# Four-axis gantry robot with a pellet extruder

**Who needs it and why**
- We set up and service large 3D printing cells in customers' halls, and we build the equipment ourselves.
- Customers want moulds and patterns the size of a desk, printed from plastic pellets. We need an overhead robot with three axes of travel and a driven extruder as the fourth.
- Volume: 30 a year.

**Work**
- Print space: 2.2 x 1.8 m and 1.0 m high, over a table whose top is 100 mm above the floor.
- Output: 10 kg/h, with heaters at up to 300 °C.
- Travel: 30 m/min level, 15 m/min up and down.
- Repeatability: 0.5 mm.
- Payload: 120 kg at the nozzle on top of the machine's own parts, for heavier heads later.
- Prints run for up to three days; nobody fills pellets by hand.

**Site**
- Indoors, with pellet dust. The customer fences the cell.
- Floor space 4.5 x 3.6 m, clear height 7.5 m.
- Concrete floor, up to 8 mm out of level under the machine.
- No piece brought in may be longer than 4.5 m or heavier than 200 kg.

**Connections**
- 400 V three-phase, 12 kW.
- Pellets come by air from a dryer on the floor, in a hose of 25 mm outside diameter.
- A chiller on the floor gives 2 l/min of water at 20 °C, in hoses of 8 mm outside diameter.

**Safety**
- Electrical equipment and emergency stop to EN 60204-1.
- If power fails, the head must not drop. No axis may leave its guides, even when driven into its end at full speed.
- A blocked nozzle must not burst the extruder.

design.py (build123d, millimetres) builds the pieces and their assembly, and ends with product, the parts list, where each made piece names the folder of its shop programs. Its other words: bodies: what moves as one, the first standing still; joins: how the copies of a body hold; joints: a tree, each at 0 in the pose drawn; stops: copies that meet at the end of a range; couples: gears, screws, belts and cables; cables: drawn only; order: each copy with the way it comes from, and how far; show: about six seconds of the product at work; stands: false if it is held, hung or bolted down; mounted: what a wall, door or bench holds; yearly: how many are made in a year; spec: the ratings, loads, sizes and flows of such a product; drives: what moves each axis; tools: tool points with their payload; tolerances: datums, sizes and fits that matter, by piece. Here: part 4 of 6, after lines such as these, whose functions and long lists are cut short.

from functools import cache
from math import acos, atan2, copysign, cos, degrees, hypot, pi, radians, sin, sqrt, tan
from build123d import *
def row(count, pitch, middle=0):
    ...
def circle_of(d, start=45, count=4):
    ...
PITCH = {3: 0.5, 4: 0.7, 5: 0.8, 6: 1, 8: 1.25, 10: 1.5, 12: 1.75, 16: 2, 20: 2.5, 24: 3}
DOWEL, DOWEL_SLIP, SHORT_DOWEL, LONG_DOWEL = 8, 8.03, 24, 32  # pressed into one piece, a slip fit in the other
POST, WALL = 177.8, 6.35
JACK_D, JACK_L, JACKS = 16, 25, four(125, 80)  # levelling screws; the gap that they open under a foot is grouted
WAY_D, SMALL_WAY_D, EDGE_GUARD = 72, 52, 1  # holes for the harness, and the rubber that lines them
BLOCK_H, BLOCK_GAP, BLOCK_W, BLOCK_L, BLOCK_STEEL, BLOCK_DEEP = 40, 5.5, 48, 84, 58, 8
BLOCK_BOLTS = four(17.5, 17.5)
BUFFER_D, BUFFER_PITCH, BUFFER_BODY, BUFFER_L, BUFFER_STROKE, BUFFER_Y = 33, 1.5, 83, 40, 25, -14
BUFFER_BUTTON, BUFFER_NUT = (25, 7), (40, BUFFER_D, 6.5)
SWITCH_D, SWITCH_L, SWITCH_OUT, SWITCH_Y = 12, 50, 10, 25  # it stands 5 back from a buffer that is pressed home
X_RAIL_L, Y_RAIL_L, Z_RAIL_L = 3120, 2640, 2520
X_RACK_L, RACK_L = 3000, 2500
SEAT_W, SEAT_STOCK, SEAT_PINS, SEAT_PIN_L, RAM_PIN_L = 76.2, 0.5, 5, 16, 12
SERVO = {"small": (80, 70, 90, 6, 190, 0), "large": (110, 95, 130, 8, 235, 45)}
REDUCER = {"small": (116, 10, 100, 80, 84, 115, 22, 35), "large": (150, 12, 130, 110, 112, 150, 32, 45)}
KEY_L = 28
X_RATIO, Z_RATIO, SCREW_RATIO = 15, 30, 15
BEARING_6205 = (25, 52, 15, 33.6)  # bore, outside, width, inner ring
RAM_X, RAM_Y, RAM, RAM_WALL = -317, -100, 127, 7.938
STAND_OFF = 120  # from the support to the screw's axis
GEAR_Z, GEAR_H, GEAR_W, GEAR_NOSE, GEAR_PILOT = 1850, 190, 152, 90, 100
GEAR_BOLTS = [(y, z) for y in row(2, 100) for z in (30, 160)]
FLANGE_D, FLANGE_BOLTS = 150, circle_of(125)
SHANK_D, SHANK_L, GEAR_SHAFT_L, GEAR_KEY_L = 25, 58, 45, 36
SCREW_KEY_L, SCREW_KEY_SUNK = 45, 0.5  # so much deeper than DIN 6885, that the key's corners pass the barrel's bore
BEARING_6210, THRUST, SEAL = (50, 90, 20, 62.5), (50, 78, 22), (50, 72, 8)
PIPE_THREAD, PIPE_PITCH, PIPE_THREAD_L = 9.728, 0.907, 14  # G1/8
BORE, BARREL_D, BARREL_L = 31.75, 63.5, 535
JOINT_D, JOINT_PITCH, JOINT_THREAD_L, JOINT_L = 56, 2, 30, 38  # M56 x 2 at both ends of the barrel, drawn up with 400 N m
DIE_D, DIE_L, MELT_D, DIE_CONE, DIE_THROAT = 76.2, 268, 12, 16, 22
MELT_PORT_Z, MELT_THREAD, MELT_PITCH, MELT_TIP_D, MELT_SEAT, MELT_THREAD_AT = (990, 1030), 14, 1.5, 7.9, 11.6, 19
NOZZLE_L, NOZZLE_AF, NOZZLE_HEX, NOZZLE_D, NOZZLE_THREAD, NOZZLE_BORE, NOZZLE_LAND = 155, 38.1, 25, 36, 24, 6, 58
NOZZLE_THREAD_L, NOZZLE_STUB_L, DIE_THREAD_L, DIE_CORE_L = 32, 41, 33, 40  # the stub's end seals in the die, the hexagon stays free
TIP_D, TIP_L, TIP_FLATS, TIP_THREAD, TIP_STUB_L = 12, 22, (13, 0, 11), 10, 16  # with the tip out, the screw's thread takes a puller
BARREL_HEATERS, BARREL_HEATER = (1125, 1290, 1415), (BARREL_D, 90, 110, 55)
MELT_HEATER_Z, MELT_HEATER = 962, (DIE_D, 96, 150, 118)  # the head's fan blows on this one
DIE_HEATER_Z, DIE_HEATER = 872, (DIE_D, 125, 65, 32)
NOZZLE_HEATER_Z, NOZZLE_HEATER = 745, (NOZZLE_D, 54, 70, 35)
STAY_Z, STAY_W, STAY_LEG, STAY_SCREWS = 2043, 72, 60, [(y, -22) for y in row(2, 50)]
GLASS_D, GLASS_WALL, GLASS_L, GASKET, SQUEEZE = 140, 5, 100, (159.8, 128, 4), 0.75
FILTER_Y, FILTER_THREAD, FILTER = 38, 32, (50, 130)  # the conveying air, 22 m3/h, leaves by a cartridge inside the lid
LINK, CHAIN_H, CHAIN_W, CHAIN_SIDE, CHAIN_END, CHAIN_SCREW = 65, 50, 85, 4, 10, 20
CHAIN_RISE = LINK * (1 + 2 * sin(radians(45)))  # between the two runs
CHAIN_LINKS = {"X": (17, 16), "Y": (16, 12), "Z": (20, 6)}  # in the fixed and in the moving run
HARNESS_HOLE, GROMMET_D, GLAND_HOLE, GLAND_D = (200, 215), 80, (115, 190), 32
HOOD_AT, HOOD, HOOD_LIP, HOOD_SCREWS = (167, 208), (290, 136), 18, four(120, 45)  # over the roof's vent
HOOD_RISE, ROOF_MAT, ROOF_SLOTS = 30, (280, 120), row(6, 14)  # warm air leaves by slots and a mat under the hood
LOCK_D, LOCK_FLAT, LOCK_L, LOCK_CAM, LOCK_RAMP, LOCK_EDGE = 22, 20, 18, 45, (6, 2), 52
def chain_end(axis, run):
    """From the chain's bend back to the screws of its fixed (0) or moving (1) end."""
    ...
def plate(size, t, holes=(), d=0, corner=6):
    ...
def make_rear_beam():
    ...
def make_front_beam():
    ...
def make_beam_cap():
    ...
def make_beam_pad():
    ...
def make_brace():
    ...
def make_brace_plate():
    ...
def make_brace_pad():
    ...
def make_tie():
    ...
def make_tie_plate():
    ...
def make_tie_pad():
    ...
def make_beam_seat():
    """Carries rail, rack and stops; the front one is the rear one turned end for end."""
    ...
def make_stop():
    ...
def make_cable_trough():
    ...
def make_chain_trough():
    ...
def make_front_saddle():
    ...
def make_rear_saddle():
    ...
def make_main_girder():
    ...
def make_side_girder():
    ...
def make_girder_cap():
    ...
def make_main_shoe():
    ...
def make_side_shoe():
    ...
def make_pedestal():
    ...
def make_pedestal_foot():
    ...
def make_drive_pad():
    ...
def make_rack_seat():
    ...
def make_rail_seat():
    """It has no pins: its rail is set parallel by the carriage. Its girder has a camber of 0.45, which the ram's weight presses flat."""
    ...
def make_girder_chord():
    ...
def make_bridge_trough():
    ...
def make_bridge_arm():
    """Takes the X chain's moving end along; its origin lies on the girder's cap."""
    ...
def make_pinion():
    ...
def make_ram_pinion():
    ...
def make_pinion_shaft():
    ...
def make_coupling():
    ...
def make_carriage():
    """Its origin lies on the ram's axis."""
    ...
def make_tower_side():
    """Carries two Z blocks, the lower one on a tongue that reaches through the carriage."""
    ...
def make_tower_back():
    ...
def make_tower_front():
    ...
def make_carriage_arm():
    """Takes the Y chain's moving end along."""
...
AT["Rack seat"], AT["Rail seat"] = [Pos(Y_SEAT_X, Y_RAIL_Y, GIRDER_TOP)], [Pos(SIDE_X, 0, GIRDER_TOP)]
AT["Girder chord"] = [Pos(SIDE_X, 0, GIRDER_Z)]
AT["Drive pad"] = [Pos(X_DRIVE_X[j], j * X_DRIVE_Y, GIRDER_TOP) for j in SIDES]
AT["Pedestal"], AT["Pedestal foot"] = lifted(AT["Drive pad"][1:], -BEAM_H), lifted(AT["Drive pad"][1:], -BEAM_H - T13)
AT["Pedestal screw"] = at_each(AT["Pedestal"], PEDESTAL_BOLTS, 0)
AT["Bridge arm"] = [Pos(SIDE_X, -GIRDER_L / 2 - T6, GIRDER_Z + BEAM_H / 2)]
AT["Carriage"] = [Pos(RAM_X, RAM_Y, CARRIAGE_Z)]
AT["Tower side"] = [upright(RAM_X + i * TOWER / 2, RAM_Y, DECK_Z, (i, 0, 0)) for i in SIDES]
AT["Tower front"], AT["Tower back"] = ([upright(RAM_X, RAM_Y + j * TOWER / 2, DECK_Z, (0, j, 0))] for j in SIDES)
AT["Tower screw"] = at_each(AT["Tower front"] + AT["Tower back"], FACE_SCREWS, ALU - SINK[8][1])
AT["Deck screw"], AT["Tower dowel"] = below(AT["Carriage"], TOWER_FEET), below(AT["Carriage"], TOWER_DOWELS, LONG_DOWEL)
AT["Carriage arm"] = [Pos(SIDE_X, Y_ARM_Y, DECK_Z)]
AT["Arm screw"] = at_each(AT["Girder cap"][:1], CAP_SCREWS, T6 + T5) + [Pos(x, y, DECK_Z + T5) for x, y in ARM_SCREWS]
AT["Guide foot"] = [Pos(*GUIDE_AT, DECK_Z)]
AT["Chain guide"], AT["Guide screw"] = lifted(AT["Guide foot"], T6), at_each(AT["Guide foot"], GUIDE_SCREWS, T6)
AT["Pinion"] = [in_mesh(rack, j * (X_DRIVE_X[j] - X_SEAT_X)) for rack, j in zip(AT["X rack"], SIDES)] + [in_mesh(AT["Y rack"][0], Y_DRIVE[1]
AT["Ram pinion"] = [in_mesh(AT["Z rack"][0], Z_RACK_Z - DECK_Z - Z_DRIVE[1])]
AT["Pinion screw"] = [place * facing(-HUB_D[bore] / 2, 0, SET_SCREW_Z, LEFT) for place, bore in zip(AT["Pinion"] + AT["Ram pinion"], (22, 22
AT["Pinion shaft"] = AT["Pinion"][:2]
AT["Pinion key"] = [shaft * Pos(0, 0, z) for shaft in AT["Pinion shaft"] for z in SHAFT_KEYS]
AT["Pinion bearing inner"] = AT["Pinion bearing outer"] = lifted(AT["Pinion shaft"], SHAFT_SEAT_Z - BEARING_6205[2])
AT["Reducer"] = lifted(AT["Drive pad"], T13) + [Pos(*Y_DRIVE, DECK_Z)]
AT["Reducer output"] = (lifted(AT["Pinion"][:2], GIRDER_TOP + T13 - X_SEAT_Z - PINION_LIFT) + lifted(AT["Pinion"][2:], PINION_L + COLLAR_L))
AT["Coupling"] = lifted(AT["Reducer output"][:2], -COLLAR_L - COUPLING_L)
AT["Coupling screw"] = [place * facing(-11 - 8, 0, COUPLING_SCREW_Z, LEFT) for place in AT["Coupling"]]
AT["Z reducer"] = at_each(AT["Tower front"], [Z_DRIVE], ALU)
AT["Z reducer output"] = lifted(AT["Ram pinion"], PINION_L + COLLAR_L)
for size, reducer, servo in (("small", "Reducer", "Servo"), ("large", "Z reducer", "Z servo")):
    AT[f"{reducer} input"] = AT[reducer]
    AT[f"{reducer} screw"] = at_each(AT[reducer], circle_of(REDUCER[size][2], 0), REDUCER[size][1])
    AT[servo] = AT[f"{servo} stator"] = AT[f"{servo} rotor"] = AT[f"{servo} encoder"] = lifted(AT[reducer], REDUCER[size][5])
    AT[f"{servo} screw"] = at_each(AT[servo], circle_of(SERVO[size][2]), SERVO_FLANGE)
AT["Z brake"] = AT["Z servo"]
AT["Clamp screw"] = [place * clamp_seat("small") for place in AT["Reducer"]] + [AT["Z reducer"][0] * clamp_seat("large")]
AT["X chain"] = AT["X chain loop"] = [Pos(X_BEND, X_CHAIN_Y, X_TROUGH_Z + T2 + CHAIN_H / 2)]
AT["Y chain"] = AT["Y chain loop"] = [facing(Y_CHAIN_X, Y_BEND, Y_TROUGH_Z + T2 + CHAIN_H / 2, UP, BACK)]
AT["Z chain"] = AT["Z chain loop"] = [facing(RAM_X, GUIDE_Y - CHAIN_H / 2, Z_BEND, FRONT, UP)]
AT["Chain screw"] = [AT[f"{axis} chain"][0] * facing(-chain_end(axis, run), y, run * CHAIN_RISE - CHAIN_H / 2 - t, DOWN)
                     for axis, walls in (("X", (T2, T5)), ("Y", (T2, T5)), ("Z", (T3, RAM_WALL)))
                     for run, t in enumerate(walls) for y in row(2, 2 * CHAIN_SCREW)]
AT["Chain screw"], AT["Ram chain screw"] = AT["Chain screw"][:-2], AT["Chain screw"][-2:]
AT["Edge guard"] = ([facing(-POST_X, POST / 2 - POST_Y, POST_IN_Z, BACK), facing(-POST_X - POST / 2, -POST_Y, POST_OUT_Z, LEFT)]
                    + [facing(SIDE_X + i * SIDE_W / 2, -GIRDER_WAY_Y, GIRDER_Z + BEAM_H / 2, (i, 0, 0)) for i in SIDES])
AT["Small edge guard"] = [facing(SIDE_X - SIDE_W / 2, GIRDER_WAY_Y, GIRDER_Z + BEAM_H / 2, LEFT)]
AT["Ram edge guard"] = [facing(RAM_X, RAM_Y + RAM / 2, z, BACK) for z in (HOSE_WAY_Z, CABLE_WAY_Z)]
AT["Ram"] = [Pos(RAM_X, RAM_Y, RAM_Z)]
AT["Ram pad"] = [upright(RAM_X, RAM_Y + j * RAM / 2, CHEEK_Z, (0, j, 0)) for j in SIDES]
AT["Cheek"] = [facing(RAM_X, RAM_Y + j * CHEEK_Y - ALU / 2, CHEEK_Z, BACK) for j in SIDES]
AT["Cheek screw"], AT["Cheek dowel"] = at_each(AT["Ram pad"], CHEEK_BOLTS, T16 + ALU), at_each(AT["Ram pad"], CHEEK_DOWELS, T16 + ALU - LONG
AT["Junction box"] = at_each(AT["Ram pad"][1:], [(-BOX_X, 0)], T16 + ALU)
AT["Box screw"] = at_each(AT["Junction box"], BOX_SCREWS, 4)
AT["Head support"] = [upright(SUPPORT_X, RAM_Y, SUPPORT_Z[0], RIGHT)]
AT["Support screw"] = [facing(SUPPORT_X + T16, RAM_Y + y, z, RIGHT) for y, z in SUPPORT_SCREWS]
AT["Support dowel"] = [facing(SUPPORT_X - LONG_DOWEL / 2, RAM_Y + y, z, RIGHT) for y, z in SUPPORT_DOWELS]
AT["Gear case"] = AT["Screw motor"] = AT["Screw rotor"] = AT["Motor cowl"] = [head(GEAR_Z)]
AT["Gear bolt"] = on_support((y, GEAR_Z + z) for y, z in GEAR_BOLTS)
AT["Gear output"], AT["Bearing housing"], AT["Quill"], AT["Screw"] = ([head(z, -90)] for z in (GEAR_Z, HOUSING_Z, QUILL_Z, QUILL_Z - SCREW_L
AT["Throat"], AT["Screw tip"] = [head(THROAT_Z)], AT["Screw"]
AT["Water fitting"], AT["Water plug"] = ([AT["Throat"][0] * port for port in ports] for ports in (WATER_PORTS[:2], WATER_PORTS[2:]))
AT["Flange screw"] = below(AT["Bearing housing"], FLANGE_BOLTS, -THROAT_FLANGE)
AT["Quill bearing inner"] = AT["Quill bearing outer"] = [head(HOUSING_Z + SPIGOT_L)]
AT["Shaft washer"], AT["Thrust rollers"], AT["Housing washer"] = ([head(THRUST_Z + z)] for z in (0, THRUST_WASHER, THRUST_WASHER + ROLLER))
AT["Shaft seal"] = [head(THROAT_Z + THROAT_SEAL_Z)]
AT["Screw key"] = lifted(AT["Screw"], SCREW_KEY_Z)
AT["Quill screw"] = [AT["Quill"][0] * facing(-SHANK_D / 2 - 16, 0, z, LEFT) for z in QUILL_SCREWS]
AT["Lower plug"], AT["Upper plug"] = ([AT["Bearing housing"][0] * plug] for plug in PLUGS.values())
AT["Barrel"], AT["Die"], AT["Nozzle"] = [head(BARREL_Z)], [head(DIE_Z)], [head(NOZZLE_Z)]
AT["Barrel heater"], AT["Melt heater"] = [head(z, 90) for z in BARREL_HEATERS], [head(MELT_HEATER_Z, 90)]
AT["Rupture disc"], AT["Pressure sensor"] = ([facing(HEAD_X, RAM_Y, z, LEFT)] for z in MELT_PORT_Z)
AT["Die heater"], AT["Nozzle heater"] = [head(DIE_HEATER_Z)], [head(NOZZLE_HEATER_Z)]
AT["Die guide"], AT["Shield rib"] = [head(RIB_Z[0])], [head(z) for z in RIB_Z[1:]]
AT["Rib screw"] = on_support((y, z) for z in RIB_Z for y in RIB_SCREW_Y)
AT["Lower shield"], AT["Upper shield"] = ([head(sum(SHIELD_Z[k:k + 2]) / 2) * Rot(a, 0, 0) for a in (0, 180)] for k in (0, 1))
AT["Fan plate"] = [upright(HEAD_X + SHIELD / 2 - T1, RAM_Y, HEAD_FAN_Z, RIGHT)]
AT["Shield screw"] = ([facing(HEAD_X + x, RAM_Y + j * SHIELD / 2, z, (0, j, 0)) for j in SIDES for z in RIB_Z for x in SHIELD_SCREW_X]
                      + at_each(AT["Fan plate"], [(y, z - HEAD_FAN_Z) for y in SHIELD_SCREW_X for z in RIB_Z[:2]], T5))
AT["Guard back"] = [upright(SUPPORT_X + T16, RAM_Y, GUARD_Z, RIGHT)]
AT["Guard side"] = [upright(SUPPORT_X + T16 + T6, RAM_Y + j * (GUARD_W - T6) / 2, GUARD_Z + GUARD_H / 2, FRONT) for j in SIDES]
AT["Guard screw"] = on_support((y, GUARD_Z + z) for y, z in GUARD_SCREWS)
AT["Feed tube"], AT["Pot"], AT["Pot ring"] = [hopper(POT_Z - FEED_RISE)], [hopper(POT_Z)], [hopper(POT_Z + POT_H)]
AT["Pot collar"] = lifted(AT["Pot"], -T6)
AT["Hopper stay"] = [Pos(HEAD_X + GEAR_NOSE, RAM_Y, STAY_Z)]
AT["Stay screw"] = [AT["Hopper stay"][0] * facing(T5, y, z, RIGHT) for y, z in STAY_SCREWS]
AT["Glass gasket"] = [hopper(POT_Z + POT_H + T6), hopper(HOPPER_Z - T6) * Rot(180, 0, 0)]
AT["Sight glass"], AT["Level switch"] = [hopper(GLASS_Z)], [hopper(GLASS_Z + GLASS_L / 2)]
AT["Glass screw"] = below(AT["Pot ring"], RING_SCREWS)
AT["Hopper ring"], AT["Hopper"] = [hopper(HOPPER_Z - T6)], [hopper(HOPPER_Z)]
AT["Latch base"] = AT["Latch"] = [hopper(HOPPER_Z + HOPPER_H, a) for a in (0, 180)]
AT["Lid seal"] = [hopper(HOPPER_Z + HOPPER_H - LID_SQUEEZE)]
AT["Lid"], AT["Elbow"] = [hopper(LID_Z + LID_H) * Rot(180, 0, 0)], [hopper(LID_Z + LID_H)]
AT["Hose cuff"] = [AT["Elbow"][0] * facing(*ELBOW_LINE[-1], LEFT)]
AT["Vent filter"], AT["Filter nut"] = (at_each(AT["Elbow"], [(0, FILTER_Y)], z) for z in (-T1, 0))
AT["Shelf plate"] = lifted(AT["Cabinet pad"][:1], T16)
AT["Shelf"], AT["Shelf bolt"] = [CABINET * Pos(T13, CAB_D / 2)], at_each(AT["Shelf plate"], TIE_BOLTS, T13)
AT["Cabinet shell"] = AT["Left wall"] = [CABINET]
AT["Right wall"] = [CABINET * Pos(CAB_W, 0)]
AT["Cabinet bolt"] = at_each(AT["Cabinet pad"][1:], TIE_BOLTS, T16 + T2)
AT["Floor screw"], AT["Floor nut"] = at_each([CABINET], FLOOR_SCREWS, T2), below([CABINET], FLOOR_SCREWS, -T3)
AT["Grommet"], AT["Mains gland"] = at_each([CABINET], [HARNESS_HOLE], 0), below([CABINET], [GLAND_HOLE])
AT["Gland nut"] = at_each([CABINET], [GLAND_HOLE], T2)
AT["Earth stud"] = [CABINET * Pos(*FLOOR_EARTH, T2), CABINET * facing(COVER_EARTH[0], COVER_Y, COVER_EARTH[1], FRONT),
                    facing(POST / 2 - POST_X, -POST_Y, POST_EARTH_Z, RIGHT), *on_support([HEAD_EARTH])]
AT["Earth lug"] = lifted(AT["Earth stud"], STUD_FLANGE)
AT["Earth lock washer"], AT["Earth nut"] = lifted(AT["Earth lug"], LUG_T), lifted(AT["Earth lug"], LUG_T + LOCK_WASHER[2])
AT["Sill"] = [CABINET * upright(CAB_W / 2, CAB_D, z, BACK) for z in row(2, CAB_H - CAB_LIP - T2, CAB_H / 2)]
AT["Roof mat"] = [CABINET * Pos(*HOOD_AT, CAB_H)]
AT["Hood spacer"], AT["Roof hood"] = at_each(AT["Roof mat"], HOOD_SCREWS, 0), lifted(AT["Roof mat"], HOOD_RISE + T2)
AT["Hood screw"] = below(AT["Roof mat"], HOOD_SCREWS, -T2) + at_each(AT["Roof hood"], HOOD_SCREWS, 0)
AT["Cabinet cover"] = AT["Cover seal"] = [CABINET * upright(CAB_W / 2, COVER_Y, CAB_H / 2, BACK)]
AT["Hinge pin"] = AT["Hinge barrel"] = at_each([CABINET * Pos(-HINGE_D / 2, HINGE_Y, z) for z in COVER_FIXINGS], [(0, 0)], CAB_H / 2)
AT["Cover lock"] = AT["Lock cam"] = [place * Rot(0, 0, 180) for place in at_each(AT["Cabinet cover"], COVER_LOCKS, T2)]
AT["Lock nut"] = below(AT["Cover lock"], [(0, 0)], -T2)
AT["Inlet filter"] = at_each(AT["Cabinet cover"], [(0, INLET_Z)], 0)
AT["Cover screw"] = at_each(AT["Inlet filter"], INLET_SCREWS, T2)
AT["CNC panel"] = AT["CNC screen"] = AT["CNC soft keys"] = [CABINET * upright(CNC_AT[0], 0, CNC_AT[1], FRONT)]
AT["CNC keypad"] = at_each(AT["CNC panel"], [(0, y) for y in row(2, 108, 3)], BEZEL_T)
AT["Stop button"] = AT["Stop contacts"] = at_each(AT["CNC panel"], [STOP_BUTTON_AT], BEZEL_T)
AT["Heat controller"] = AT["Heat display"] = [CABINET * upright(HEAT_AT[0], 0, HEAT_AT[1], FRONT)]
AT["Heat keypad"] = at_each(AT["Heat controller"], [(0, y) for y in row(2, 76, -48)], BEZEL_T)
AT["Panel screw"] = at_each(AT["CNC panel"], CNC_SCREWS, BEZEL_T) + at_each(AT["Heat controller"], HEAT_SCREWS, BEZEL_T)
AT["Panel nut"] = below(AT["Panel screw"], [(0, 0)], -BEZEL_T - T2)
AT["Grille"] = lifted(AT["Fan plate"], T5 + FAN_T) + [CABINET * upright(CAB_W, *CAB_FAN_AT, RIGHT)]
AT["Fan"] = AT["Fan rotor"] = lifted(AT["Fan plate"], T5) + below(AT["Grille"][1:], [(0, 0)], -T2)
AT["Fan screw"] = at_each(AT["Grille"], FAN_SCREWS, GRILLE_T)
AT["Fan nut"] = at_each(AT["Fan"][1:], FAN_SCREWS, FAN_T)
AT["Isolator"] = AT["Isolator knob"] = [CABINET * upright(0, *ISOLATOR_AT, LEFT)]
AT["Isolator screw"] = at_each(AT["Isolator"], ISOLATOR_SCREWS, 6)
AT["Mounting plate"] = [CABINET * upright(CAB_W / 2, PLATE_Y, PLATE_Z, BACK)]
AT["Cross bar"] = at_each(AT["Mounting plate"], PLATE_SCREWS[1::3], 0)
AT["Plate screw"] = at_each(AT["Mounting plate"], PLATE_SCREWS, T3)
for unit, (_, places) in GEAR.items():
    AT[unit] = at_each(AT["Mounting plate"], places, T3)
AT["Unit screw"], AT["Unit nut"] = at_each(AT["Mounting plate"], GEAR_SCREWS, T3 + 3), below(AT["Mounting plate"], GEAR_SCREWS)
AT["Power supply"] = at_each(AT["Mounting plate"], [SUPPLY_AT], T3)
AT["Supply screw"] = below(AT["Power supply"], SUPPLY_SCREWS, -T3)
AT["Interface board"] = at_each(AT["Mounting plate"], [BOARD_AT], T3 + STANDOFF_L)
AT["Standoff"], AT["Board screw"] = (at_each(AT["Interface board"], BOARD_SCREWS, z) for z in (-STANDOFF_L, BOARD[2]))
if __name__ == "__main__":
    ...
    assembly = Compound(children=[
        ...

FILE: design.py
        *[at * make_nut(20, 30, 18) for at in AT["Anchor nut"]],  # Anchor nut
        *[at * make_set_screw(JACK_L, JACK_D) for at in AT["Levelling screw"]],  # Levelling screw
        *[at * make_front_beam() for at in AT["Front beam"]],  # Front beam
        *[at * make_rear_beam() for at in AT["Rear beam"]],  # Rear beam
        *[at * make_beam_cap() for at in AT["Beam cap"]],  # Beam cap
        *[at * make_beam_pad() for at in AT["Beam pad"]],  # Beam pad
        *[at * make_bolt(30) for at in AT["Beam bolt"]],  # Beam bolt
        *[at * make_beam_seat() for at in AT["Beam seat"]],  # Beam seat
        *[at * make_brace() for at in AT["Brace"]],  # Brace
        *[at * make_brace_pad() for at in AT["Brace pad"]],  # Brace pad
        *[at * make_brace_plate() for at in AT["Brace plate"]],  # Brace plate
        *[at * make_bolt(25) for at in AT["Brace bolt"]],  # Brace bolt
        *[at * make_tie() for at in AT["Floor tie"]],  # Floor tie
        *[at * make_tie() for at in AT["Top tie"]],  # Top tie
        *[at * make_tie_pad() for at in AT["Tie pad"]],  # Tie pad
        *[at * make_tie_plate() for at in AT["Tie plate"]],  # Tie plate
        *[at * make_bolt(25) for at in AT["Tie bolt"]],  # Tie bolt
        *[at * make_tie_pad() for at in AT["Cabinet pad"]],  # Cabinet pad
        *[at * make_cable_trough() for at in AT["Cable trough"]],  # Cable trough
        *[at * make_chain_trough() for at in AT["Chain trough"]],  # Chain trough
        *[at * make_bridge_trough() for at in AT["Bridge trough"]],  # Bridge trough
        *[at * make_button_screw(6, 10) for at in AT["Trough screw"]],  # Trough screw
        *[at * make_dowel(SEAT_PIN_L) for at in AT["Seat pin"]],  # Seat pin
        *[at * make_dowel(RAM_PIN_L) for at in AT["Ram pin"]],  # Ram pin
        *[at * make_rail(X_RAIL_L) for at in AT["X rail"]],  # X rail
        *[at * make_cap_screw(6, 20) for at in AT["X rail screw"]],  # X rail screw
        *[at * make_block() for at in AT["X block"]],  # X block
        *[at * make_cap_screw(6, 20) for at in AT["X block screw"]],  # X block screw
        *[at * make_rack(X_RACK_L) for at in AT["X rack"]],  # X rack
        *[at * make_cap_screw(6, 25) for at in AT["X rack screw"]],  # X rack screw
        *[at * make_rail(Y_RAIL_L) for at in AT["Y rail"]],  # Y rail
        *[at * make_cap_screw(6, 20) for at in AT["Y rail screw"]],  # Y rail screw
        *[at * make_block() for at in AT["Y block"]],  # Y block
        *[at * make_cap_screw(6, 20) for at in AT["Y block screw"]],  # Y block screw
        *[at * make_rack(RACK_L) for at in AT["Y rack"]],  # Y rack
        *[at * make_cap_screw(6, 25) for at in AT["Y rack screw"]],  # Y rack screw
        *[at * make_rail(Z_RAIL_L) for at in AT["Z rail"]],  # Z rail
        *[at * make_cap_screw(6, 20) for at in AT["Z rail screw"]],  # Z rail screw
        *[at * make_block() for at in AT["Z block"]],  # Z block
        *[at * make_cap_screw(6, 20) for at in AT["Z block screw"]],  # Z block screw
        *[at * make_rack(RACK_L) for at in AT["Z rack"]],  # Z rack
        *[at * make_cap_screw(6, 25) for at in AT["Z rack screw"]],  # Z rack screw
        *[at * make_stop() for at in AT["Stop"]],  # Stop
        *[at * make_cap_screw(8, 25) for at in AT["Stop screw"]],  # Stop screw
        *[at * make_dowel(SHORT_DOWEL) for at in AT["Stop dowel"]],  # Stop dowel
        *[at * make_buffer() for at in AT["Buffer"]],  # Buffer
        *[at * make_buffer_body() for at in AT["Buffer body"]],  # Buffer body
        *[at * make_buffer_nut() for at in AT["Buffer nut"]],  # Buffer nut
        *[at * make_switch() for at in AT["Limit switch"]],  # Limit switch
        *[at * make_nut(12, 18, 6) for at in AT["Switch nut"]],  # Switch nut
        *[at * make_front_saddle() for at in AT["Front saddle"]],  # Front saddle
        *[at * make_rear_saddle() for at in AT["Rear saddle"]],  # Rear saddle
        *[at * make_main_girder() for at in AT["Main girder"]],  # Main girder
        *[at * make_side_girder() for at in AT["Side girder"]],  # Side girder
        *[at * make_main_shoe() for at in AT["Main shoe"]],  # Main shoe
        *[at * make_side_shoe() for at in AT["Side shoe"]],  # Side shoe
        *[at * make_cap_screw(10, 30) for at in AT["Shoe screw"]],  # Shoe screw
        *[at * make_dowel(SHORT_DOWEL) for at in AT["Saddle dowel"]],  # Saddle dowel
        *[at * make_girder_cap() for at in AT["Girder cap"]],  # Girder cap
        *[at * make_rack_seat() for at in AT["Rack seat"]],  # Rack seat
        *[at * make_rail_seat() for at in AT["Rail seat"]],  # Rail seat
        *[at * make_girder_chord() for at in AT["Girder chord"]],  # Girder chord
        *[at * make_drive_pad() for at in AT["Drive pad"]],  # Drive pad
        *[at * make_pedestal() for at in AT["Pedestal"]],  # Pedestal
        *[at * make_pedestal_foot() for at in AT["Pedestal foot"]],  # Pedestal foot
        *[at * make_cap_screw(8, 30) for at in AT["Pedestal screw"]],  # Pedestal screw
        *[at * make_bridge_arm() for at in AT["Bridge arm"]],  # Bridge arm
        *[at * make_carriage() for at in AT["Carriage"]],  # Carriage
        *[at * make_tower_side() for at in AT["Tower side"]],  # Tower side
        *[at * make_tower_front() for at in AT["Tower front"]],  # Tower front
        *[at * make_tower_back() for at in AT["Tower back"]],  # Tower back
        *[at * make_cap_screw(8, 25) for at in AT["Tower screw"]],  # Tower screw
        *[at * make_cap_screw(8, 35) for at in AT["Deck screw"]],  # Deck screw
        *[at * make_dowel(LONG_DOWEL) for at in AT["Tower dowel"]],  # Tower dowel
        *[at * make_carriage_arm() for at in AT["Carriage arm"]],  # Carriage arm
        *[at * make_cap_screw(6, 16) for at in AT["Arm screw"]],  # Arm screw
        *[at * make_guide_foot() for at in AT["Guide foot"]],  # Guide foot

        *[at * make_chain_guide() for at in AT["Chain guide"]],  # Chain guide
        *[at * make_cap_screw(6, 20) for at in AT["Guide screw"]],  # Guide screw
        *[at * make_pinion() for at in AT["Pinion"]],  # Pinion
        *[at * make_ram_pinion() for at in AT["Ram pinion"]],  # Ram pinion
        *[at * make_set_screw(10) for at in AT["Pinion screw"]],  # Pinion screw
        *[at * make_pinion_shaft() for at in AT["Pinion shaft"]],  # Pinion shaft
        *[at * make_key(22, KEY_L) for at in AT["Pinion key"]],  # Pinion key
        *[at * make_inner_ring(BEARING_6205) for at in AT["Pinion bearing inner"]],  # Pinion bearing inner
        *[at * make_outer_ring(BEARING_6205) for at in AT["Pinion bearing outer"]],  # Pinion bearing outer
        *[at * make_coupling() for at in AT["Coupling"]],  # Coupling
        *[at * make_set_screw(8) for at in AT["Coupling screw"]],  # Coupling screw
        *[at * make_reducer_housing("small") for at in AT["Reducer"]],  # Reducer
        *[at * make_reducer_output("small") for at in AT["Reducer output"]],  # Reducer output
        *[at * make_reducer_input("small") for at in AT["Reducer input"]],  # Reducer input
        *[at * make_cap_screw(6, 20) for at in AT["Reducer screw"]],  # Reducer screw
        *[at * make_servo_housing("small") for at in AT["Servo"]],  # Servo
        *[at * make_servo_stator("small") for at in AT["Servo stator"]],  # Servo stator
        *[at * make_servo_rotor("small") for at in AT["Servo rotor"]],  # Servo rotor
        *[at * make_servo_encoder("small") for at in AT["Servo encoder"]],  # Servo encoder
        *[at * make_cap_screw(6, 25) for at in AT["Servo screw"]],  # Servo screw
        *[at * make_reducer_housing("large") for at in AT["Z reducer"]],  # Z reducer
        *[at * make_reducer_output("large") for at in AT["Z reducer output"]],  # Z reducer output
        *[at * make_reducer_input("large") for at in AT["Z reducer input"]],  # Z reducer input
        *[at * make_cap_screw(5, 18) for at in AT["Clamp screw"]],  # Clamp screw
        *[at * make_cap_screw(8, 30) for at in AT["Z reducer screw"]],  # Z reducer screw
        *[at * make_servo_housing("large") for at in AT["Z servo"]],  # Z servo
        *[at * make_servo_stator("large") for at in AT["Z servo stator"]],  # Z servo stator
        *[at * make_servo_rotor("large") for at in AT["Z servo rotor"]],  # Z servo rotor
        *[at * make_servo_encoder("large") for at in AT["Z servo encoder"]],  # Z servo encoder
        *[at * make_servo_brake() for at in AT["Z brake"]],  # Z brake
        *[at * make_cap_screw(8, 25) for at in AT["Z servo screw"]],  # Z servo screw
        *[at * make_fixed_run("X") for at in AT["X chain"]],  # X chain
        *[at * make_moving_run("X") for at in AT["X chain loop"]],  # X chain loop
        *[at * make_fixed_run("Y") for at in AT["Y chain"]],  # Y chain
        *[at * make_moving_run("Y") for at in AT["Y chain loop"]],  # Y chain loop
        *[at * make_fixed_run("Z") for at in AT["Z chain"]],  # Z chain
        *[at * make_moving_run("Z") for at in AT["Z chain loop"]],  # Z chain loop
        *[at * make_button_screw(6, 12) for at in AT["Chain screw"]],  # Chain screw
        *[at * make_button_screw(6, 16) for at in AT["Ram chain screw"]],  # Ram chain screw
        *[at * make_edge_guard(WAY_D) for at in AT["Edge guard"]],  # Edge guard
        *[at * make_edge_guard(SMALL_WAY_D) for at in AT["Small edge guard"]],  # Small edge guard
        *[at * make_edge_guard(SMALL_WAY_D, RAM_WALL) for at in AT["Ram edge guard"]],  # Ram edge guard
        *[at * make_ram() for at in AT["Ram"]],  # Ram
        *[at * make_ram_pad() for at in AT["Ram pad"]],  # Ram pad
        *[at * make_cheek() for at in AT["Cheek"]],  # Cheek
        *[at * make_cap_screw(10, 35) for at in AT["Cheek screw"]],  # Cheek screw
        *[at * make_dowel(LONG_DOWEL) for at in AT["Cheek dowel"]],  # Cheek dowel
        *[at * make_junction_box() for at in AT["Junction box"]],  # Junction box
        *[at * make_cap_screw(5, 12) for at in AT["Box screw"]],  # Box screw
        *[at * make_head_support() for at in AT["Head support"]],  # Head support
        *[at * make_cap_screw(10, 35) for at in AT["Support screw"]],  # Support screw
        *[at * make_dowel(LONG_DOWEL) for at in AT["Support dowel"]],  # Support dowel
        *[at * make_gear_case() for at in AT["Gear case"]],  # Gear case
        *[at * make_gear_output() for at in AT["Gear output"]],  # Gear output
        *[at * make_screw_motor() for at in AT["Screw motor"]],  # Screw motor
        *[at * make_screw_rotor() for at in AT["Screw rotor"]],  # Screw rotor
        *[at * make_motor_cowl() for at in AT["Motor cowl"]],  # Motor cowl
        *[at * make_bolt(35) for at in AT["Gear bolt"]],  # Gear bolt
        *[at * make_bearing_housing() for at in AT["Bearing housing"]],  # Bearing housing
        *[at * make_quill() for at in AT["Quill"]],  # Quill
        *[at * make_set_screw(16) for at in AT["Quill screw"]],  # Quill screw
        *[at * make_button_screw(6, 10) for at in AT["Lower plug"]],  # Lower plug
        *[at * make_button_screw(8, 10) for at in AT["Upper plug"]],  # Upper plug
        *[at * make_inner_ring(BEARING_6210) for at in AT["Quill bearing inner"]],  # Quill bearing inner
        *[at * make_outer_ring(BEARING_6210) for at in AT["Quill bearing outer"]],  # Quill bearing outer
        *[at * make_shaft_washer() for at in AT["Shaft washer"]],  # Shaft washer
        *[at * make_thrust_rollers() for at in AT["Thrust rollers"]],  # Thrust rollers
        *[at * make_housing_washer() for at in AT["Housing washer"]],  # Housing washer
        *[at * make_shaft_seal() for at in AT["Shaft seal"]],  # Shaft seal
        *[at * make_throat() for at in AT["Throat"]],  # Throat
        *[at * make_water_fitting() for at in AT["Water fitting"]],  # Water fitting
        *[at * make_water_plug() for at in AT["Water plug"]],  # Water plug
        *[at * make_cap_screw(10, 120) for at in AT["Flange screw"]],  # Flange screw
        *[at * make_screw() for at in AT["Screw"]],  # Screw
        *[at * make_key(SHANK_D, SCREW_KEY_L, SCREW_KEY_SUNK) for at in AT["Screw key"]],  # Screw key
        *[at * make_screw_tip() for at in AT["Screw tip"]],  # Screw tip
        *[at * make_barrel() for at in AT["Barrel"]],  # Barrel
        *[at * make_die() for at in AT["Die"]],  # Die
        *[at * make_nozzle() for at in AT["Nozzle"]],  # Nozzle
        *[at * make_rupture_disc() for at in AT["Rupture disc"]],  # Rupture disc
        *[at * make_pressure_sensor() for at in AT["Pressure sensor"]],  # Pressure sensor
        *[at * make_heater(BARREL_HEATER) for at in AT["Barrel heater"]],  # Barrel heater
        *[at * make_melt_heater() for at in AT["Melt heater"]],  # Melt heater
        *[at * make_heater(DIE_HEATER) for at in AT["Die heater"]],  # Die heater
        *[at * make_heater(NOZZLE_HEATER) for at in AT["Nozzle heater"]],  # Nozzle heater
        *[at * make_die_guide() for at in AT["Die guide"]],  # Die guide
        *[at * make_shield_rib() for at in AT["Shield rib"]],  # Shield rib
        *[at * make_cap_screw(6, 30) for at in AT["Rib screw"]],  # Rib screw
        *[at * make_lower_shield() for at in AT["Lower shield"]],  # Lower shield
        *[at * make_upper_shield() for at in AT["Upper shield"]],  # Upper shield
        *[at * make_fan_plate() for at in AT["Fan plate"]],  # Fan plate
        *[at * make_button_screw(5, 12) for at in AT["Shield screw"]],  # Shield screw
        *[at * make_guard_back() for at in AT["Guard back"]],  # Guard back
        *[at * make_guard_side() for at in AT["Guard side"]],  # Guard side
        *[at * make_cap_screw(6, 25) for at in AT["Guard screw"]],  # Guard screw
        *[at * make_feed_tube() for at in AT["Feed tube"]],  # Feed tube
        *[at * make_hopper_stay() for at in AT["Hopper stay"]],  # Hopper stay
        *[at * make_cap_screw(6, 16) for at in AT["Stay screw"]],  # Stay screw
        *[at * make_pot_collar() for at in AT["Pot collar"]],  # Pot collar
        *[at * make_pot() for at in AT["Pot"]],  # Pot
        *[at * make_pot_ring() for at in AT["Pot ring"]],  # Pot ring
        *[at * make_glass_gasket() for at in AT["Glass gasket"]],  # Glass gasket
        *[at * make_ring(GLASS_D, GLASS_D - 2 * GLASS_WALL, GLASS_L) for at in AT["Sight glass"]],  # Sight glass
        *[at * make_level_switch() for at in AT["Level switch"]],  # Level switch
        *[at * make_cap_screw(6, 120) for at in AT["Glass screw"]],  # Glass screw
        *[at * make_hopper_ring() for at in AT["Hopper ring"]],  # Hopper ring
        *[at * make_hopper() for at in AT["Hopper"]],  # Hopper
        *[at * make_latch_base() for at in AT["Latch base"]],  # Latch base
        *[at * make_latch() for at in AT["Latch"]],  # Latch
        *[at * make_lid_seal() for at in AT["Lid seal"]],  # Lid seal
        *[at * make_lid() for at in AT["Lid"]],  # Lid
        *[at * make_elbow() for at in AT["Elbow"]],  # Elbow
        *[at * make_hose_cuff() for at in AT["Hose cuff"]],  # Hose cuff
        *[at * make_vent_filter() for at in AT["Vent filter"]],  # Vent filter
        *[at * make_nut(FILTER_THREAD, 41, 7) for at in AT["Filter nut"]],  # Filter nut
        *[at * make_tie_plate() for at in AT["Shelf plate"]],  # Shelf plate
        *[at * make_shelf() for at in AT["Shelf"]],  # Shelf
        *[at * make_bolt(25) for at in AT["Shelf bolt"]],  # Shelf bolt
        *[at * make_cabinet_shell() for at in AT["Cabinet shell"]],  # Cabinet shell
        *[at * make_left_wall() for at in AT["Left wall"]],  # Left wall
        *[at * make_right_wall() for at in AT["Right wall"]],  # Right wall
        *[at * make_sill() for at in AT["Sill"]],  # Sill
        *[at * make_hood_spacer() for at in AT["Hood spacer"]],  # Hood spacer
        *[at * plate(ROOF_MAT, HOOD_RISE, HOOD_SCREWS, 8.2) for at in AT["Roof mat"]],  # Roof mat
        *[at * make_roof_hood() for at in AT["Roof hood"]],  # Roof hood
        *[at * make_button_screw(4, 8) for at in AT["Hood screw"]],  # Hood screw
        *[at * make_cross_bar() for at in AT["Cross bar"]],  # Cross bar
        *[at * make_bolt(16) for at in AT["Cabinet bolt"]],  # Cabinet bolt
        *[at * make_button_screw(6, 12) for at in AT["Floor screw"]],  # Floor screw
        *[at * make_nut(6, 10, 5.2) for at in AT["Floor nut"]],  # Floor nut
        *[at * make_grommet() for at in AT["Grommet"]],  # Grommet
        *[at * make_gland() for at in AT["Mains gland"]],  # Mains gland
        *[at * make_nut(GLAND_D, 41, 7) for at in AT["Gland nut"]],  # Gland nut
        *[at * make_earth_stud() for at in AT["Earth stud"]],  # Earth stud
        *[at * make_earth_lug() for at in AT["Earth lug"]],  # Earth lug
        *[at * make_ring(*LOCK_WASHER) for at in AT["Earth lock washer"]],  # Earth lock washer
        *[at * make_nut(6, 10, 5.2) for at in AT["Earth nut"]],  # Earth nut
        *[at * make_cabinet_cover() for at in AT["Cabinet cover"]],  # Cabinet cover
        *[at * make_button_screw(4, 8) for at in AT["Cover screw"]],  # Cover screw
        *[at * make_cover_seal() for at in AT["Cover seal"]],  # Cover seal
        *[at * make_inlet_filter() for at in AT["Inlet filter"]],  # Inlet filter
        *[at * make_hinge_half(-1) for at in AT["Hinge pin"]],  # Hinge pin
        *[at * make_hinge_half(1) for at in AT["Hinge barrel"]],  # Hinge barrel
        *[at * make_lock() for at in AT["Cover lock"]],  # Cover lock
        *[at * make_lock_cam() for at in AT["Lock cam"]],  # Lock cam
        *[at * make_nut(LOCK_D, 27, 6) for at in AT["Lock nut"]],  # Lock nut
        *[at * make_cnc_panel() for at in AT["CNC panel"]],  # CNC panel
        *[at * make_cnc_screen() for at in AT["CNC screen"]],  # CNC screen
        *[at * make_soft_keys() for at in AT["CNC soft keys"]],  # CNC soft keys
        *[at * make_keypad(11, 3) for at in AT["CNC keypad"]],  # CNC keypad
        *[at * make_stop_button() for at in AT["Stop button"]],  # Stop button
        *[at * make_stop_contacts() for at in AT["Stop contacts"]],  # Stop contacts
        *[at * make_heat_controller() for at in AT["Heat controller"]],  # Heat controller
        *[at * make_heat_display() for at in AT["Heat display"]],  # Heat display
        *[at * make_keypad(6, 3) for at in AT["Heat keypad"]],  # Heat keypad
        *[at * make_button_screw(4, 10) for at in AT["Panel screw"]],  # Panel screw
        *[at * make_clinch_nut() for at in AT["Panel nut"]],  # Panel nut
        *[at * make_fan_frame() for at in AT["Fan"]],  # Fan
        *[at * make_fan_rotor() for at in AT["Fan rotor"]],  # Fan rotor
        *[at * make_grille() for at in AT["Grille"]],  # Grille
        *[at * make_button_screw(4, 40) for at in AT["Fan screw"]],  # Fan screw
        *[at * make_nut(4, 7, 3.2) for at in AT["Fan nut"]],  # Fan nut
        *[at * make_isolator() for at in AT["Isolator"]],  # Isolator
        *[at * make_isolator_knob() for at in AT["Isolator knob"]],  # Isolator knob
        *[at * make_button_screw(4, 16) for at in AT["Isolator screw"]],  # Isolator screw
        *[at * make_mounting_plate() for at in AT["Mounting plate"]],  # Mounting plate
        *[at * make_button_screw(5, 10) for at in AT["Plate screw"]],  # Plate screw
        *[at * make_switchgear("Servo drive") for at in AT["Servo drive"]],  # Servo drive
        *[at * make_switchgear("Inverter") for at in AT["Inverter"]],  # Inverter
        *[at * make_switchgear("Braking resistor") for at in AT["Braking resistor"]],  # Braking resistor
        *[at * make_switchgear("Heater relay") for at in AT["Heater relay"]],  # Heater relay
        *[at * make_switchgear("Breaker") for at in AT["Breaker"]],  # Breaker
        *[at * make_switchgear("Heater breaker") for at in AT["Heater breaker"]],  # Heater breaker
        *[at * make_switchgear("Supply breaker") for at in AT["Supply breaker"]],  # Supply breaker
        *[at * make_switchgear("Contactor") for at in AT["Contactor"]],  # Contactor
        *[at * make_switchgear("Safety relay") for at in AT["Safety relay"]],  # Safety relay
        *[at * make_switchgear("Terminal strip") for at in AT["Terminal strip"]],  # Terminal strip
        *[at * make_button_screw(4, 10) for at in AT["Unit screw"]],  # Unit screw
        *[at * make_clinch_nut() for at in AT["Unit nut"]],  # Unit nut
        *[at * make_power_supply() for at in AT["Power supply"]],  # Power supply
        *[at * make_button_screw(4, 6) for at in AT["Supply screw"]],  # Supply screw
        *[at * make_interface_board() for at in AT["Interface board"]],  # Interface board
        *[at * make_standoff() for at in AT["Standoff"]],  # Standoff
        *[at * make_cap_screw(3, 6) for at in AT["Board screw"]],  # Board screw
    ])


# ================================================================ what the pieces are
BLUE, RED, WHITE, PALE = "#17357d paint", "#c43b28 paint", "#dfe2d6 paint", "#bfc3b1 paint"
BLACK, SLATE, SOOT = "#151719 paint", "#343f3f paint", "#3b3d38 paint"
BUFFER = "hydraulic emergency shock absorber M33 x 1.5, stroke 25, 500 J, with lock ring"
SMALL_SERVO = "AC servo motor 80, 400 V 1 kW, 3.2 N m, 3000 rpm, multi-turn absolute encoder"
LARGE_SERVO = "AC servo motor 110, 400 V 1.5 kW, 4.8 N m, 3000 rpm, multi-turn absolute encoder, 24 V brake 10 N m"
SMALL_REDUCER = f"planetary reducer 90, {X_RATIO}:1, 120 N m, with clamping hub"
LARGE_REDUCER = f"planetary reducer 115, {Z_RATIO}:1, 260 N m, with clamping hub"
GEARED_MOTOR = f"geared motor 400 V 2.2 kW, 1440 rpm, with helical reducer {SCREW_RATIO}:1"
QUILL_BEARING, THRUST_BEARING = "ball bearing 6210-2RS, 50 x 90 x 20", "cylindrical roller thrust bearing 81210, 100 kN, bore 50, outside 78, height 22"
LATCH, GLAND = "adjustable toggle clip for a lid, stainless, weld-on", "nylon cable gland M32 x 1.5 with lock nut"
CNC_UNIT, HEAT_UNIT = "CNC controller 24 V 40 W, with screen and keys", "temperature controller 24 V 8 W, 6 zones, outputs for SSR and fan, melt pressure input, alarm relay"
HINGE, LOCK = "weld-on lift-off hinge, round 12, 60 long, for a door of 30 kg", "quarter-turn cabinet lock M22 x 1.5, double-bit insert, cranked cam 45"
VENT_FILTER = "pleated polyester filter cartridge 50 x 130, 0.1 m2, neck M32 x 1.5 with lock nut"
STOP_BUTTON = "emergency stop button for a 22 hole, twist release, 2 NC contacts"
FAN_UNIT, ISOLATOR = "axial fan 120 x 120 x 25, 24 V 4 W, 135 m3/h", "main switch 32 A, 3-pole, plate 64 x 64"


def thread(d, start, end, pitch=None, male=False):
    return {"male": male, "d": d, "pitch": pitch or PITCH[d], "from": list(start), "to": list(end)}


def made(folder, material, finish, threads=None):
    return {"folder": folder, "material": material, "finish": finish, **({"threads": threads} if threads else {})}


def steel(folder, finish=BLUE):
    return made(folder, "mild steel S235", finish)


def sheet(folder, finish):
    return made(folder, "steel DC01", finish)


def alloy(folder):
    return made(folder, "aluminium 6061-T6", "aluminium")


def stainless(folder, finish="stainless steel"):
    return made(folder, "stainless steel 304", finish)


def standard(name):
    return {"bought": name}


def bought(name, finish, grams, threads=None, material="steel"):
    return {"bought": name, "material": material, "finish": finish, "grams": grams, **({"threads": threads} if threads else {})}


def rail(length, grams=None, threads=None):
    return bought(f"profile rail and carriage 25, standard, {length} long, 26.5 kN", "ground steel", grams or round(3.21 * length), threads, "bearing steel")


def guide_block(length):
    return rail(length, 510, [thread(6, (x, y, BLOCK_H), (x, y, BLOCK_H - BLOCK_DEEP)) for x, y in BLOCK_BOLTS])


def rack(length):
    return bought(f"gear rack module 2, 24 x 24, {length} long, hardened and ground", "ground steel", 4 * length, material="steel C45")


def motor_threads(size):
    length, (_, _, circle, screw, *_) = REDUCER[size][5], SERVO[size]
    return [thread(screw, (x, y, length), (x, y, length - 18)) for x, y in circle_of(circle)]


def clamp_thread(size):
    z = clamp_seat(size).position.Z
    return [thread(5, (CLAMP_X, -0.75, z), (CLAMP_X, -16, z))]

def chain(axis, run):
    x, z = -chain_end(axis, run), run * CHAIN_RISE - CHAIN_H / 2
    return bought(f"drag chain 40 x 68, pitch 65, {sum(CHAIN_LINKS[axis]) + 3} links, with dividers, end brackets with steel thread inserts", "black plastic",
                  85 * (CHAIN_LINKS[axis][run] + 1 + 3 * run), [thread(6, (x, y, z), (x, y, z + CHAIN_END)) for y in row(2, 2 * CHAIN_SCREW)], "PA6-GF30")


def edge_guard(hole, wall=WALL):
    return bought(f"rubber grommet for a {hole} mm hole, {hole} x {hole - 2 * EDGE_GUARD}, {wall:.3g} mm panel", "black rubber", round(0.05 * hole, 1), material="rubber EPDM")


def heater(size, watts, grams):
    return bought(f"ceramic band heater {size[0]} x {size[2]}, 400 V {watts} W, clip-on, with thermocouple and thermal fuse", "stainless steel", grams, material="stainless steel 304")


def probe(name, grams):
    return bought(name, "stainless steel", grams, [thread(MELT_THREAD, (0, 0, PROBE_THREAD[0]), (0, 0, PROBE_THREAD[1]), MELT_PITCH, True)], "stainless steel 420")


def pipe_thread(length):
    return [thread(PIPE_THREAD, (0, 0, 0), (0, 0, -length), PIPE_PITCH, True)]


GEAR_THREADS = ([thread(10, (x, y, 0), (x, y, 24)) for x, y in FLANGE_BOLTS]
                + [thread(12, (-STAND_OFF, y, z), (24 - STAND_OFF, y, z)) for y, z in GEAR_BOLTS]
                + [thread(6, (GEAR_NOSE, y, STAY_Z - GEAR_Z + z), (GEAR_NOSE - 14, y, STAY_Z - GEAR_Z + z)) for y, z in STAY_SCREWS])

PIECES = {
    # frame
    "Foot": steel("foot"),
    "Cabinet post": steel("cabinet_post"),
    "Post": steel("post"),
    "Cap": steel("cap"),
    "Foot gusset": steel("foot_gusset"),
    "Cap gusset": steel("cap_gusset"),
    "Anchor": bought("resin anchor stud M20 x 220, drawn above the floor", "zinc steel", 120, [thread(20, (0, 0, 0), (0, 0, ANCHOR_H), male=True)]),
    "Anchor washer": standard("ISO7089 M20"),
    "Anchor nut": standard("ISO4032 M20"),
    "Levelling screw": standard("ISO4026 M16x25"),
    "Front beam": steel("front_beam"),
    "Rear beam": steel("rear_beam"),
    "Beam cap": steel("beam_cap"),
    "Beam pad": steel("beam_pad"),
    "Beam bolt": standard("ISO4017 M12x30"),
    "Beam seat": steel("beam_seat"),
    "Brace": steel("brace"),
    "Brace pad": steel("brace_pad"),
    "Brace plate": steel("brace_plate"),
    "Brace bolt": standard("ISO4017 M12x25"),
    "Floor tie": steel("tie", WHITE),
    "Top tie": steel("tie"),
    "Tie pad": steel("tie_pad"),
    "Tie plate": steel("tie_plate"),
    "Tie bolt": standard("ISO4017 M12x25"),
    "Cabinet pad": steel("tie_pad"),
    "Cable trough": sheet("cable_trough", WHITE),
    "Chain trough": sheet("chain_trough", WHITE),
    "Bridge trough": sheet("bridge_trough", WHITE),
    "Trough screw": standard("ISO7380 M6x10"),
    # guides, racks and stops
    "Seat pin": standard("ISO2338 8x16"),
    "Ram pin": standard("ISO2338 8x12"),
    "X rail": rail(X_RAIL_L),
    "X rail screw": standard("ISO4762 M6x20"),
    "X block": guide_block(X_RAIL_L),
    "X block screw": standard("ISO4762 M6x20"),
    "X rack": rack(X_RACK_L),
    "X rack screw": standard("ISO4762 M6x25"),
    "Y rail": rail(Y_RAIL_L),
    "Y rail screw": standard("ISO4762 M6x20"),
    "Y block": guide_block(Y_RAIL_L),
    "Y block screw": standard("ISO4762 M6x20"),
    "Y rack": rack(RACK_L),
    "Y rack screw": standard("ISO4762 M6x25"),
    "Z rail": rail(Z_RAIL_L),
    "Z rail screw": standard("ISO4762 M6x20"),
    "Z block": guide_block(Z_RAIL_L),
    "Z block screw": standard("ISO4762 M6x20"),
    "Z rack": rack(RACK_L),
    "Z rack screw": standard("ISO4762 M6x25"),
    "Stop": made("stop", "structural steel S355", BLACK),
    "Stop screw": standard("ISO4762 M8x25"),
    "Stop dowel": standard("ISO2338 8x24"),
    "Buffer": bought(BUFFER, "ground steel", 50),
    "Buffer body": bought(BUFFER, "blackened steel", 430, [thread(BUFFER_D, (0, 0, BUFFER_NOSE), (0, 0, BUFFER_NOSE - BUFFER_BODY), BUFFER_PITCH, True)]),
    "Buffer nut": bought(BUFFER, "blackened steel", 19, [thread(BUFFER_D, (0, 0, 0), (0, 0, BUFFER_NUT[2]), BUFFER_PITCH)]),
    "Limit switch": bought("photoelectric limit switch M12 x 1, background suppression, adjustable 10 to 80 mm, 24 V PNP NC", "nickel", 28, [thread(12, (0, 0, SWITCH_OUT), (0, 0, SWITCH_OUT - SWITCH_L), 1, True)], "brass"),
    "Switch nut": standard("ISO4035 M12x1"),
    # bridge
    "Front saddle": alloy("front_saddle"),
    "Rear saddle": alloy("rear_saddle"),
    "Main girder": steel("main_girder"),
    "Side girder": steel("side_girder"),
    "Main shoe": steel("main_shoe"),
    "Side shoe": steel("side_shoe"),
    "Shoe screw": standard("ISO4762 M10x30"),
    "Saddle dowel": standard("ISO2338 8x24"),
    "Girder cap": steel("girder_cap"),
    "Rack seat": steel("rack_seat"),
    "Rail seat": steel("rail_seat"),
    "Girder chord": steel("girder_chord"),
    "Drive pad": steel("drive_pad"),
    "Pedestal": steel("pedestal"),
    "Pedestal foot": steel("pedestal_foot"),
    "Pedestal screw": standard("ISO4762 M8x30"),
    "Bridge arm": steel("bridge_arm"),
    # carriage
    "Carriage": alloy("carriage"),
    "Tower side": alloy("tower_side"),
    "Tower front": alloy("tower_front"),
    "Tower back": alloy("tower_back"),
    "Tower screw": standard("ISO4762 M8x25"),
    "Deck screw": standard("ISO4762 M8x35"),
    "Tower dowel": standard("ISO2338 8x32"),
    "Carriage arm": steel("carriage_arm"),
    "Arm screw": standard("ISO4762 M6x16"),
    "Guide foot": steel("guide_foot", WHITE),
    "Chain guide": steel("chain_guide", WHITE),
    "Guide screw": standard("ISO4762 M6x20"),
    # drives
    "Pinion": made("pinion", "case-hardening steel 16MnCr5", "blackened steel"),
    "Ram pinion": made("ram_pinion", "case-hardening steel 16MnCr5", "blackened steel"),
    "Pinion screw": standard("ISO4026 M6x10"),
    "Pinion shaft": made("pinion_shaft", "steel C45", "blackened steel"),
    "Pinion key": bought("parallel key 6 x 6 x 28 with round ends, DIN 6885", "bright steel", 7.5, material="steel C45"),
    "Pinion bearing inner": standard("BEARING 6205"),
    "Pinion bearing outer": standard("BEARING 6205"),
    "Coupling": made("coupling", "steel C45", "blackened steel"),
    "Coupling screw": standard("ISO4026 M6x8"),
    "Reducer": bought(SMALL_REDUCER, "aluminium", 2300, motor_threads("small"), "aluminium"),
    "Reducer output": bought(SMALL_REDUCER, "ground steel", 1400),
    "Reducer input": bought(SMALL_REDUCER, "ground steel", 450, clamp_thread("small")),
    "Reducer screw": standard("ISO4762 M6x20"),
    "Servo": bought(SMALL_SERVO, BLACK, 1000, material="aluminium"),
    "Servo stator": bought(SMALL_SERVO, "copper", 1500),
    "Servo rotor": bought(SMALL_SERVO, "ground steel", 1100),
    "Servo encoder": bought(SMALL_SERVO, "black plastic", 200, material="PA6"),
    "Servo screw": standard("ISO4762 M6x25"),
    "Z reducer": bought(LARGE_REDUCER, "aluminium", 4600, motor_threads("large"), "aluminium"),
    "Z reducer output": bought(LARGE_REDUCER, "ground steel", 3900),
    "Z reducer input": bought(LARGE_REDUCER, "ground steel", 500, clamp_thread("large")),
    "Clamp screw": standard("ISO4762 M5x18"),
    "Z reducer screw": standard("ISO4762 M8x30"),
    "Z servo": bought(LARGE_SERVO, BLACK, 1900, material="aluminium"),
    "Z servo stator": bought(LARGE_SERVO, "copper", 3000),
    "Z servo rotor": bought(LARGE_SERVO, "ground steel", 1900),
    "Z servo encoder": bought(LARGE_SERVO, "black plastic", 300, material="PA6"),
    "Z brake": bought(LARGE_SERVO, "zinc steel", 1100),
    "Z servo screw": standard("ISO4762 M8x25"),
    # drag chains
    "X chain": chain("X", 0),
    "X chain loop": chain("X", 1),
    "Y chain": chain("Y", 0),
    "Y chain loop": chain("Y", 1),
    "Z chain": chain("Z", 0),
    "Z chain loop": chain("Z", 1),
    "Chain screw": standard("ISO7380 M6x12"),
    "Ram chain screw": standard("ISO7380 M6x16"),
    "Edge guard": edge_guard(WAY_D),
    "Small edge guard": edge_guard(SMALL_WAY_D),
    "Ram edge guard": edge_guard(SMALL_WAY_D, RAM_WALL),
    # ram and head
    "Ram": steel("ram", RED),
    "Ram pad": steel("ram_pad", RED),
    "Cheek": alloy("cheek"),
    "Cheek screw": standard("ISO4762 M10x35"),
    "Cheek dowel": standard("ISO2338 8x32"),
    "Junction box": bought("junction box 200 x 140 x 70, IP65, with 60 terminals and 16 glands", "grey plastic", 1000, material="PC"),
    "Box screw": standard("ISO4762 M5x12"),
    "Head support": steel("head_support", RED),
    "Support screw": standard("ISO4762 M10x35"),
    "Support dowel": standard("ISO2338 8x32"),
    "Gear case": bought(GEARED_MOTOR, SLATE, 14000, GEAR_THREADS, "cast iron"),
    "Gear output": bought(GEARED_MOTOR, "ground steel", 4000),
    "Screw motor": bought(GEARED_MOTOR, SLATE, 14500, material="aluminium"),
    "Screw rotor": bought(GEARED_MOTOR, "ground steel", 6000),
    "Motor cowl": bought(GEARED_MOTOR, SLATE, 600),
    "Gear bolt": standard("ISO4017 M12x35"),
    "Bearing housing": made("bearing_housing", "steel C45", "blackened steel"),
    "Quill": made("quill", "alloy steel 42CrMo4", "ground steel"),
    "Quill screw": standard("ISO4026 M6x16"),
    "Lower plug": standard("ISO7380 M6x10"),
    "Upper plug": standard("ISO7380 M8x10"),
    "Quill bearing inner": bought(QUILL_BEARING, "ground steel", 150, material="bearing steel 100Cr6"),
    "Quill bearing outer": bought(QUILL_BEARING, "ground steel", 310, material="bearing steel 100Cr6"),
    "Shaft washer": bought(THRUST_BEARING, "ground steel", 141, material="bearing steel 100Cr6"),
    "Thrust rollers": bought(THRUST_BEARING, "bright steel", 95, material="bearing steel 100Cr6"),
    "Housing washer": bought(THRUST_BEARING, "ground steel", 137, material="bearing steel 100Cr6"),
    "Shaft seal": bought("rotary shaft seal 50 x 72 x 8, type A, FKM", "black rubber", 37, material="rubber FKM"),
    "Throat": made("throat", "steel C45", "nickel", [thread(JOINT_D, (0, 0, 0), (0, 0, JOINT_THREAD_L), JOINT_PITCH)]),
    "Water fitting": bought("push-in fitting G1/8 for water, 8 mm tube, straight, 10 bar, with sealing ring", "nickel", 17, pipe_thread(6), "brass"),
    "Water plug": bought("screw plug DIN 908 G1/8, with sealing ring", "nickel", 8, pipe_thread(6.5), "brass"),
    "Flange screw": standard("ISO4762 M10x120"),
    "Screw": made("screw", "alloy steel 42CrMo4", "chrome", [thread(TIP_THREAD, (0, 0, 0), (0, 0, SCREW_TAP_L))]),
    "Screw key": bought("parallel key 8 x 7 x 45 with round ends, DIN 6885", "bright steel", 19, material="steel C45"),
    "Screw tip": made("screw_tip", "alloy steel 42CrMo4", "chrome", [thread(TIP_THREAD, (0, 0, TIP_STUB[1][1]), (0, 0, TIP_STUB_L), male=True)]),
    "Barrel": made("barrel", "alloy steel 42CrMo4", "blackened steel", [thread(JOINT_D, (0, 0, abs(z - PILOT_L)), (0, 0, abs(z - JOINT_L)), JOINT_PITCH, True) for z in (0, BARREL_L)]),
    "Die": made("die", "alloy steel 42CrMo4", "blackened steel", [thread(JOINT_D, (0, 0, DIE_L), (0, 0, DIE_L - JOINT_THREAD_L), JOINT_PITCH), thread(NOZZLE_THREAD, (0, 0, 0), (0, 0, DIE_THREAD_L))]),
    "Nozzle": made("nozzle", "alloy steel 42CrMo4", "nickel", [thread(NOZZLE_THREAD, (0, 0, NOZZLE_L), (0, 0, NOZZLE_L + NOZZLE_THREAD_L), male=True)]),
    "Rupture disc": probe("extruder rupture disc M14 x 1.5, 350 bar at 300 C", 50),
    "Pressure sensor": probe("melt pressure sensor M14 x 1.5, 500 bar, to 400 C, short stem with armoured capillary", 65),
    "Barrel heater": heater(BARREL_HEATER, 1000, 900),
    "Melt heater": heater(MELT_HEATER, 1000, 1100),
    "Die heater": heater(DIE_HEATER, 700, 900),
    "Nozzle heater": heater(NOZZLE_HEATER, 300, 300),
    "Die guide": alloy("die_guide"),
    "Shield rib": alloy("shield_rib"),
    "Rib screw": standard("ISO4762 M6x30"),
    "Lower shield": stainless("lower_shield", SOOT),
    "Upper shield": stainless("upper_shield"),
    "Fan plate": steel("fan_plate", SOOT),
    "Shield screw": standard("ISO7380 M5x12"),
    "Guard back": steel("guard_back", RED),
    "Guard side": steel("guard_side", RED),
    "Guard screw": standard("ISO4762 M6x25"),
    # hopper
    "Feed tube": stainless("feed_tube"),
    "Hopper stay": stainless("hopper_stay"),
    "Stay screw": standard("ISO4762 M6x16"),
    "Pot collar": stainless("pot_collar"),
    "Pot": stainless("pot"),
    "Pot ring": stainless("pot_ring"),
    "Glass gasket": bought("silicone gasket for a 140 sight glass, L section", "white rubber", 42, material="silicone"),
    "Sight glass": bought("borosilicate sight glass 140 x 5, 100 long", "clear", 470, material="glass"),
    "Level switch": bought("capacitive level switch 24 V, with strap clip for a 140 tube", "black plastic", 70, material="PA6"),
    "Glass screw": standard("ISO4762 M6x120"),
    "Hopper ring": stainless("hopper_ring"),
    "Hopper": stainless("hopper"),
    "Latch base": bought(LATCH, "stainless steel", 25, material="stainless steel 304"),
    "Latch": bought(LATCH, "stainless steel", 45, material="stainless steel 304"),
    "Lid seal": bought("silicone lid gasket 240, T section", "white rubber", 45, material="silicone"),
    "Lid": stainless("lid"),
    "Elbow": stainless("elbow"),
    "Hose cuff": bought("hose cuff for a 22 tube, with worm clip", "black plastic", 25, material="PVC"),
    "Vent filter": bought(VENT_FILTER, "white plastic", 130, [thread(FILTER_THREAD, (0, 0, 0), (0, 0, 12), 1.5, True)], "PA6"),
    "Filter nut": bought(VENT_FILTER, "grey plastic", 6, [thread(FILTER_THREAD, (0, 0, 0), (0, 0, 7), 1.5)], "PA6"),
    # cabinet
    "Shelf plate": steel("tie_plate", BLACK),
    "Shelf": steel("shelf", BLACK),
    "Shelf bolt": standard("ISO4017 M12x25"),
    "Cabinet shell": sheet("cabinet_shell", PALE),
    "Left wall": sheet("left_wall", PALE),
    "Right wall": sheet("right_wall", PALE),
    "Sill": sheet("sill", PALE),
    "Hood spacer": bought("steel hexagon spacer M4 x 30, tapped at both ends", "zinc steel", 8, [thread(4, (0, 0, z), (0, 0, abs(z - 10))) for z in (0, HOOD_RISE)]),
    "Roof mat": bought("open-cell filter foam 280 x 120 x 30", "black rubber", 30, material="foam"),
    "Roof hood": sheet("roof_hood", PALE),
    "Hood screw": standard("ISO7380 M4x8"),
    "Cross bar": steel("cross_bar", PALE),
    "Cabinet bolt": standard("ISO4017 M12x16"),
    "Floor screw": standard("ISO7380 M6x12"),
    "Floor nut": standard("ISO4032 M6"),
    "Grommet": bought("rubber grommet for an 80 mm hole, 80 x 70, 5 mm panel", "black rubber", 20, material="rubber"),
    "Mains gland": bought(GLAND, "black plastic", 32, [thread(GLAND_D, (0, 0, 0), (0, 0, -10), 1.5, True)], "PA6"),
    "Gland nut": bought(GLAND, "black plastic", 6, [thread(GLAND_D, (0, 0, 0), (0, 0, 7), 1.5)], "PA6"),
    "Earth stud": bought("weld stud M6 x 12, ISO 13918 PT, steel 4.8, copper plated", "copper plated steel", 2.3, [thread(6, (0, 0, 2), (0, 0, 12), male=True)], "mild steel S235"),
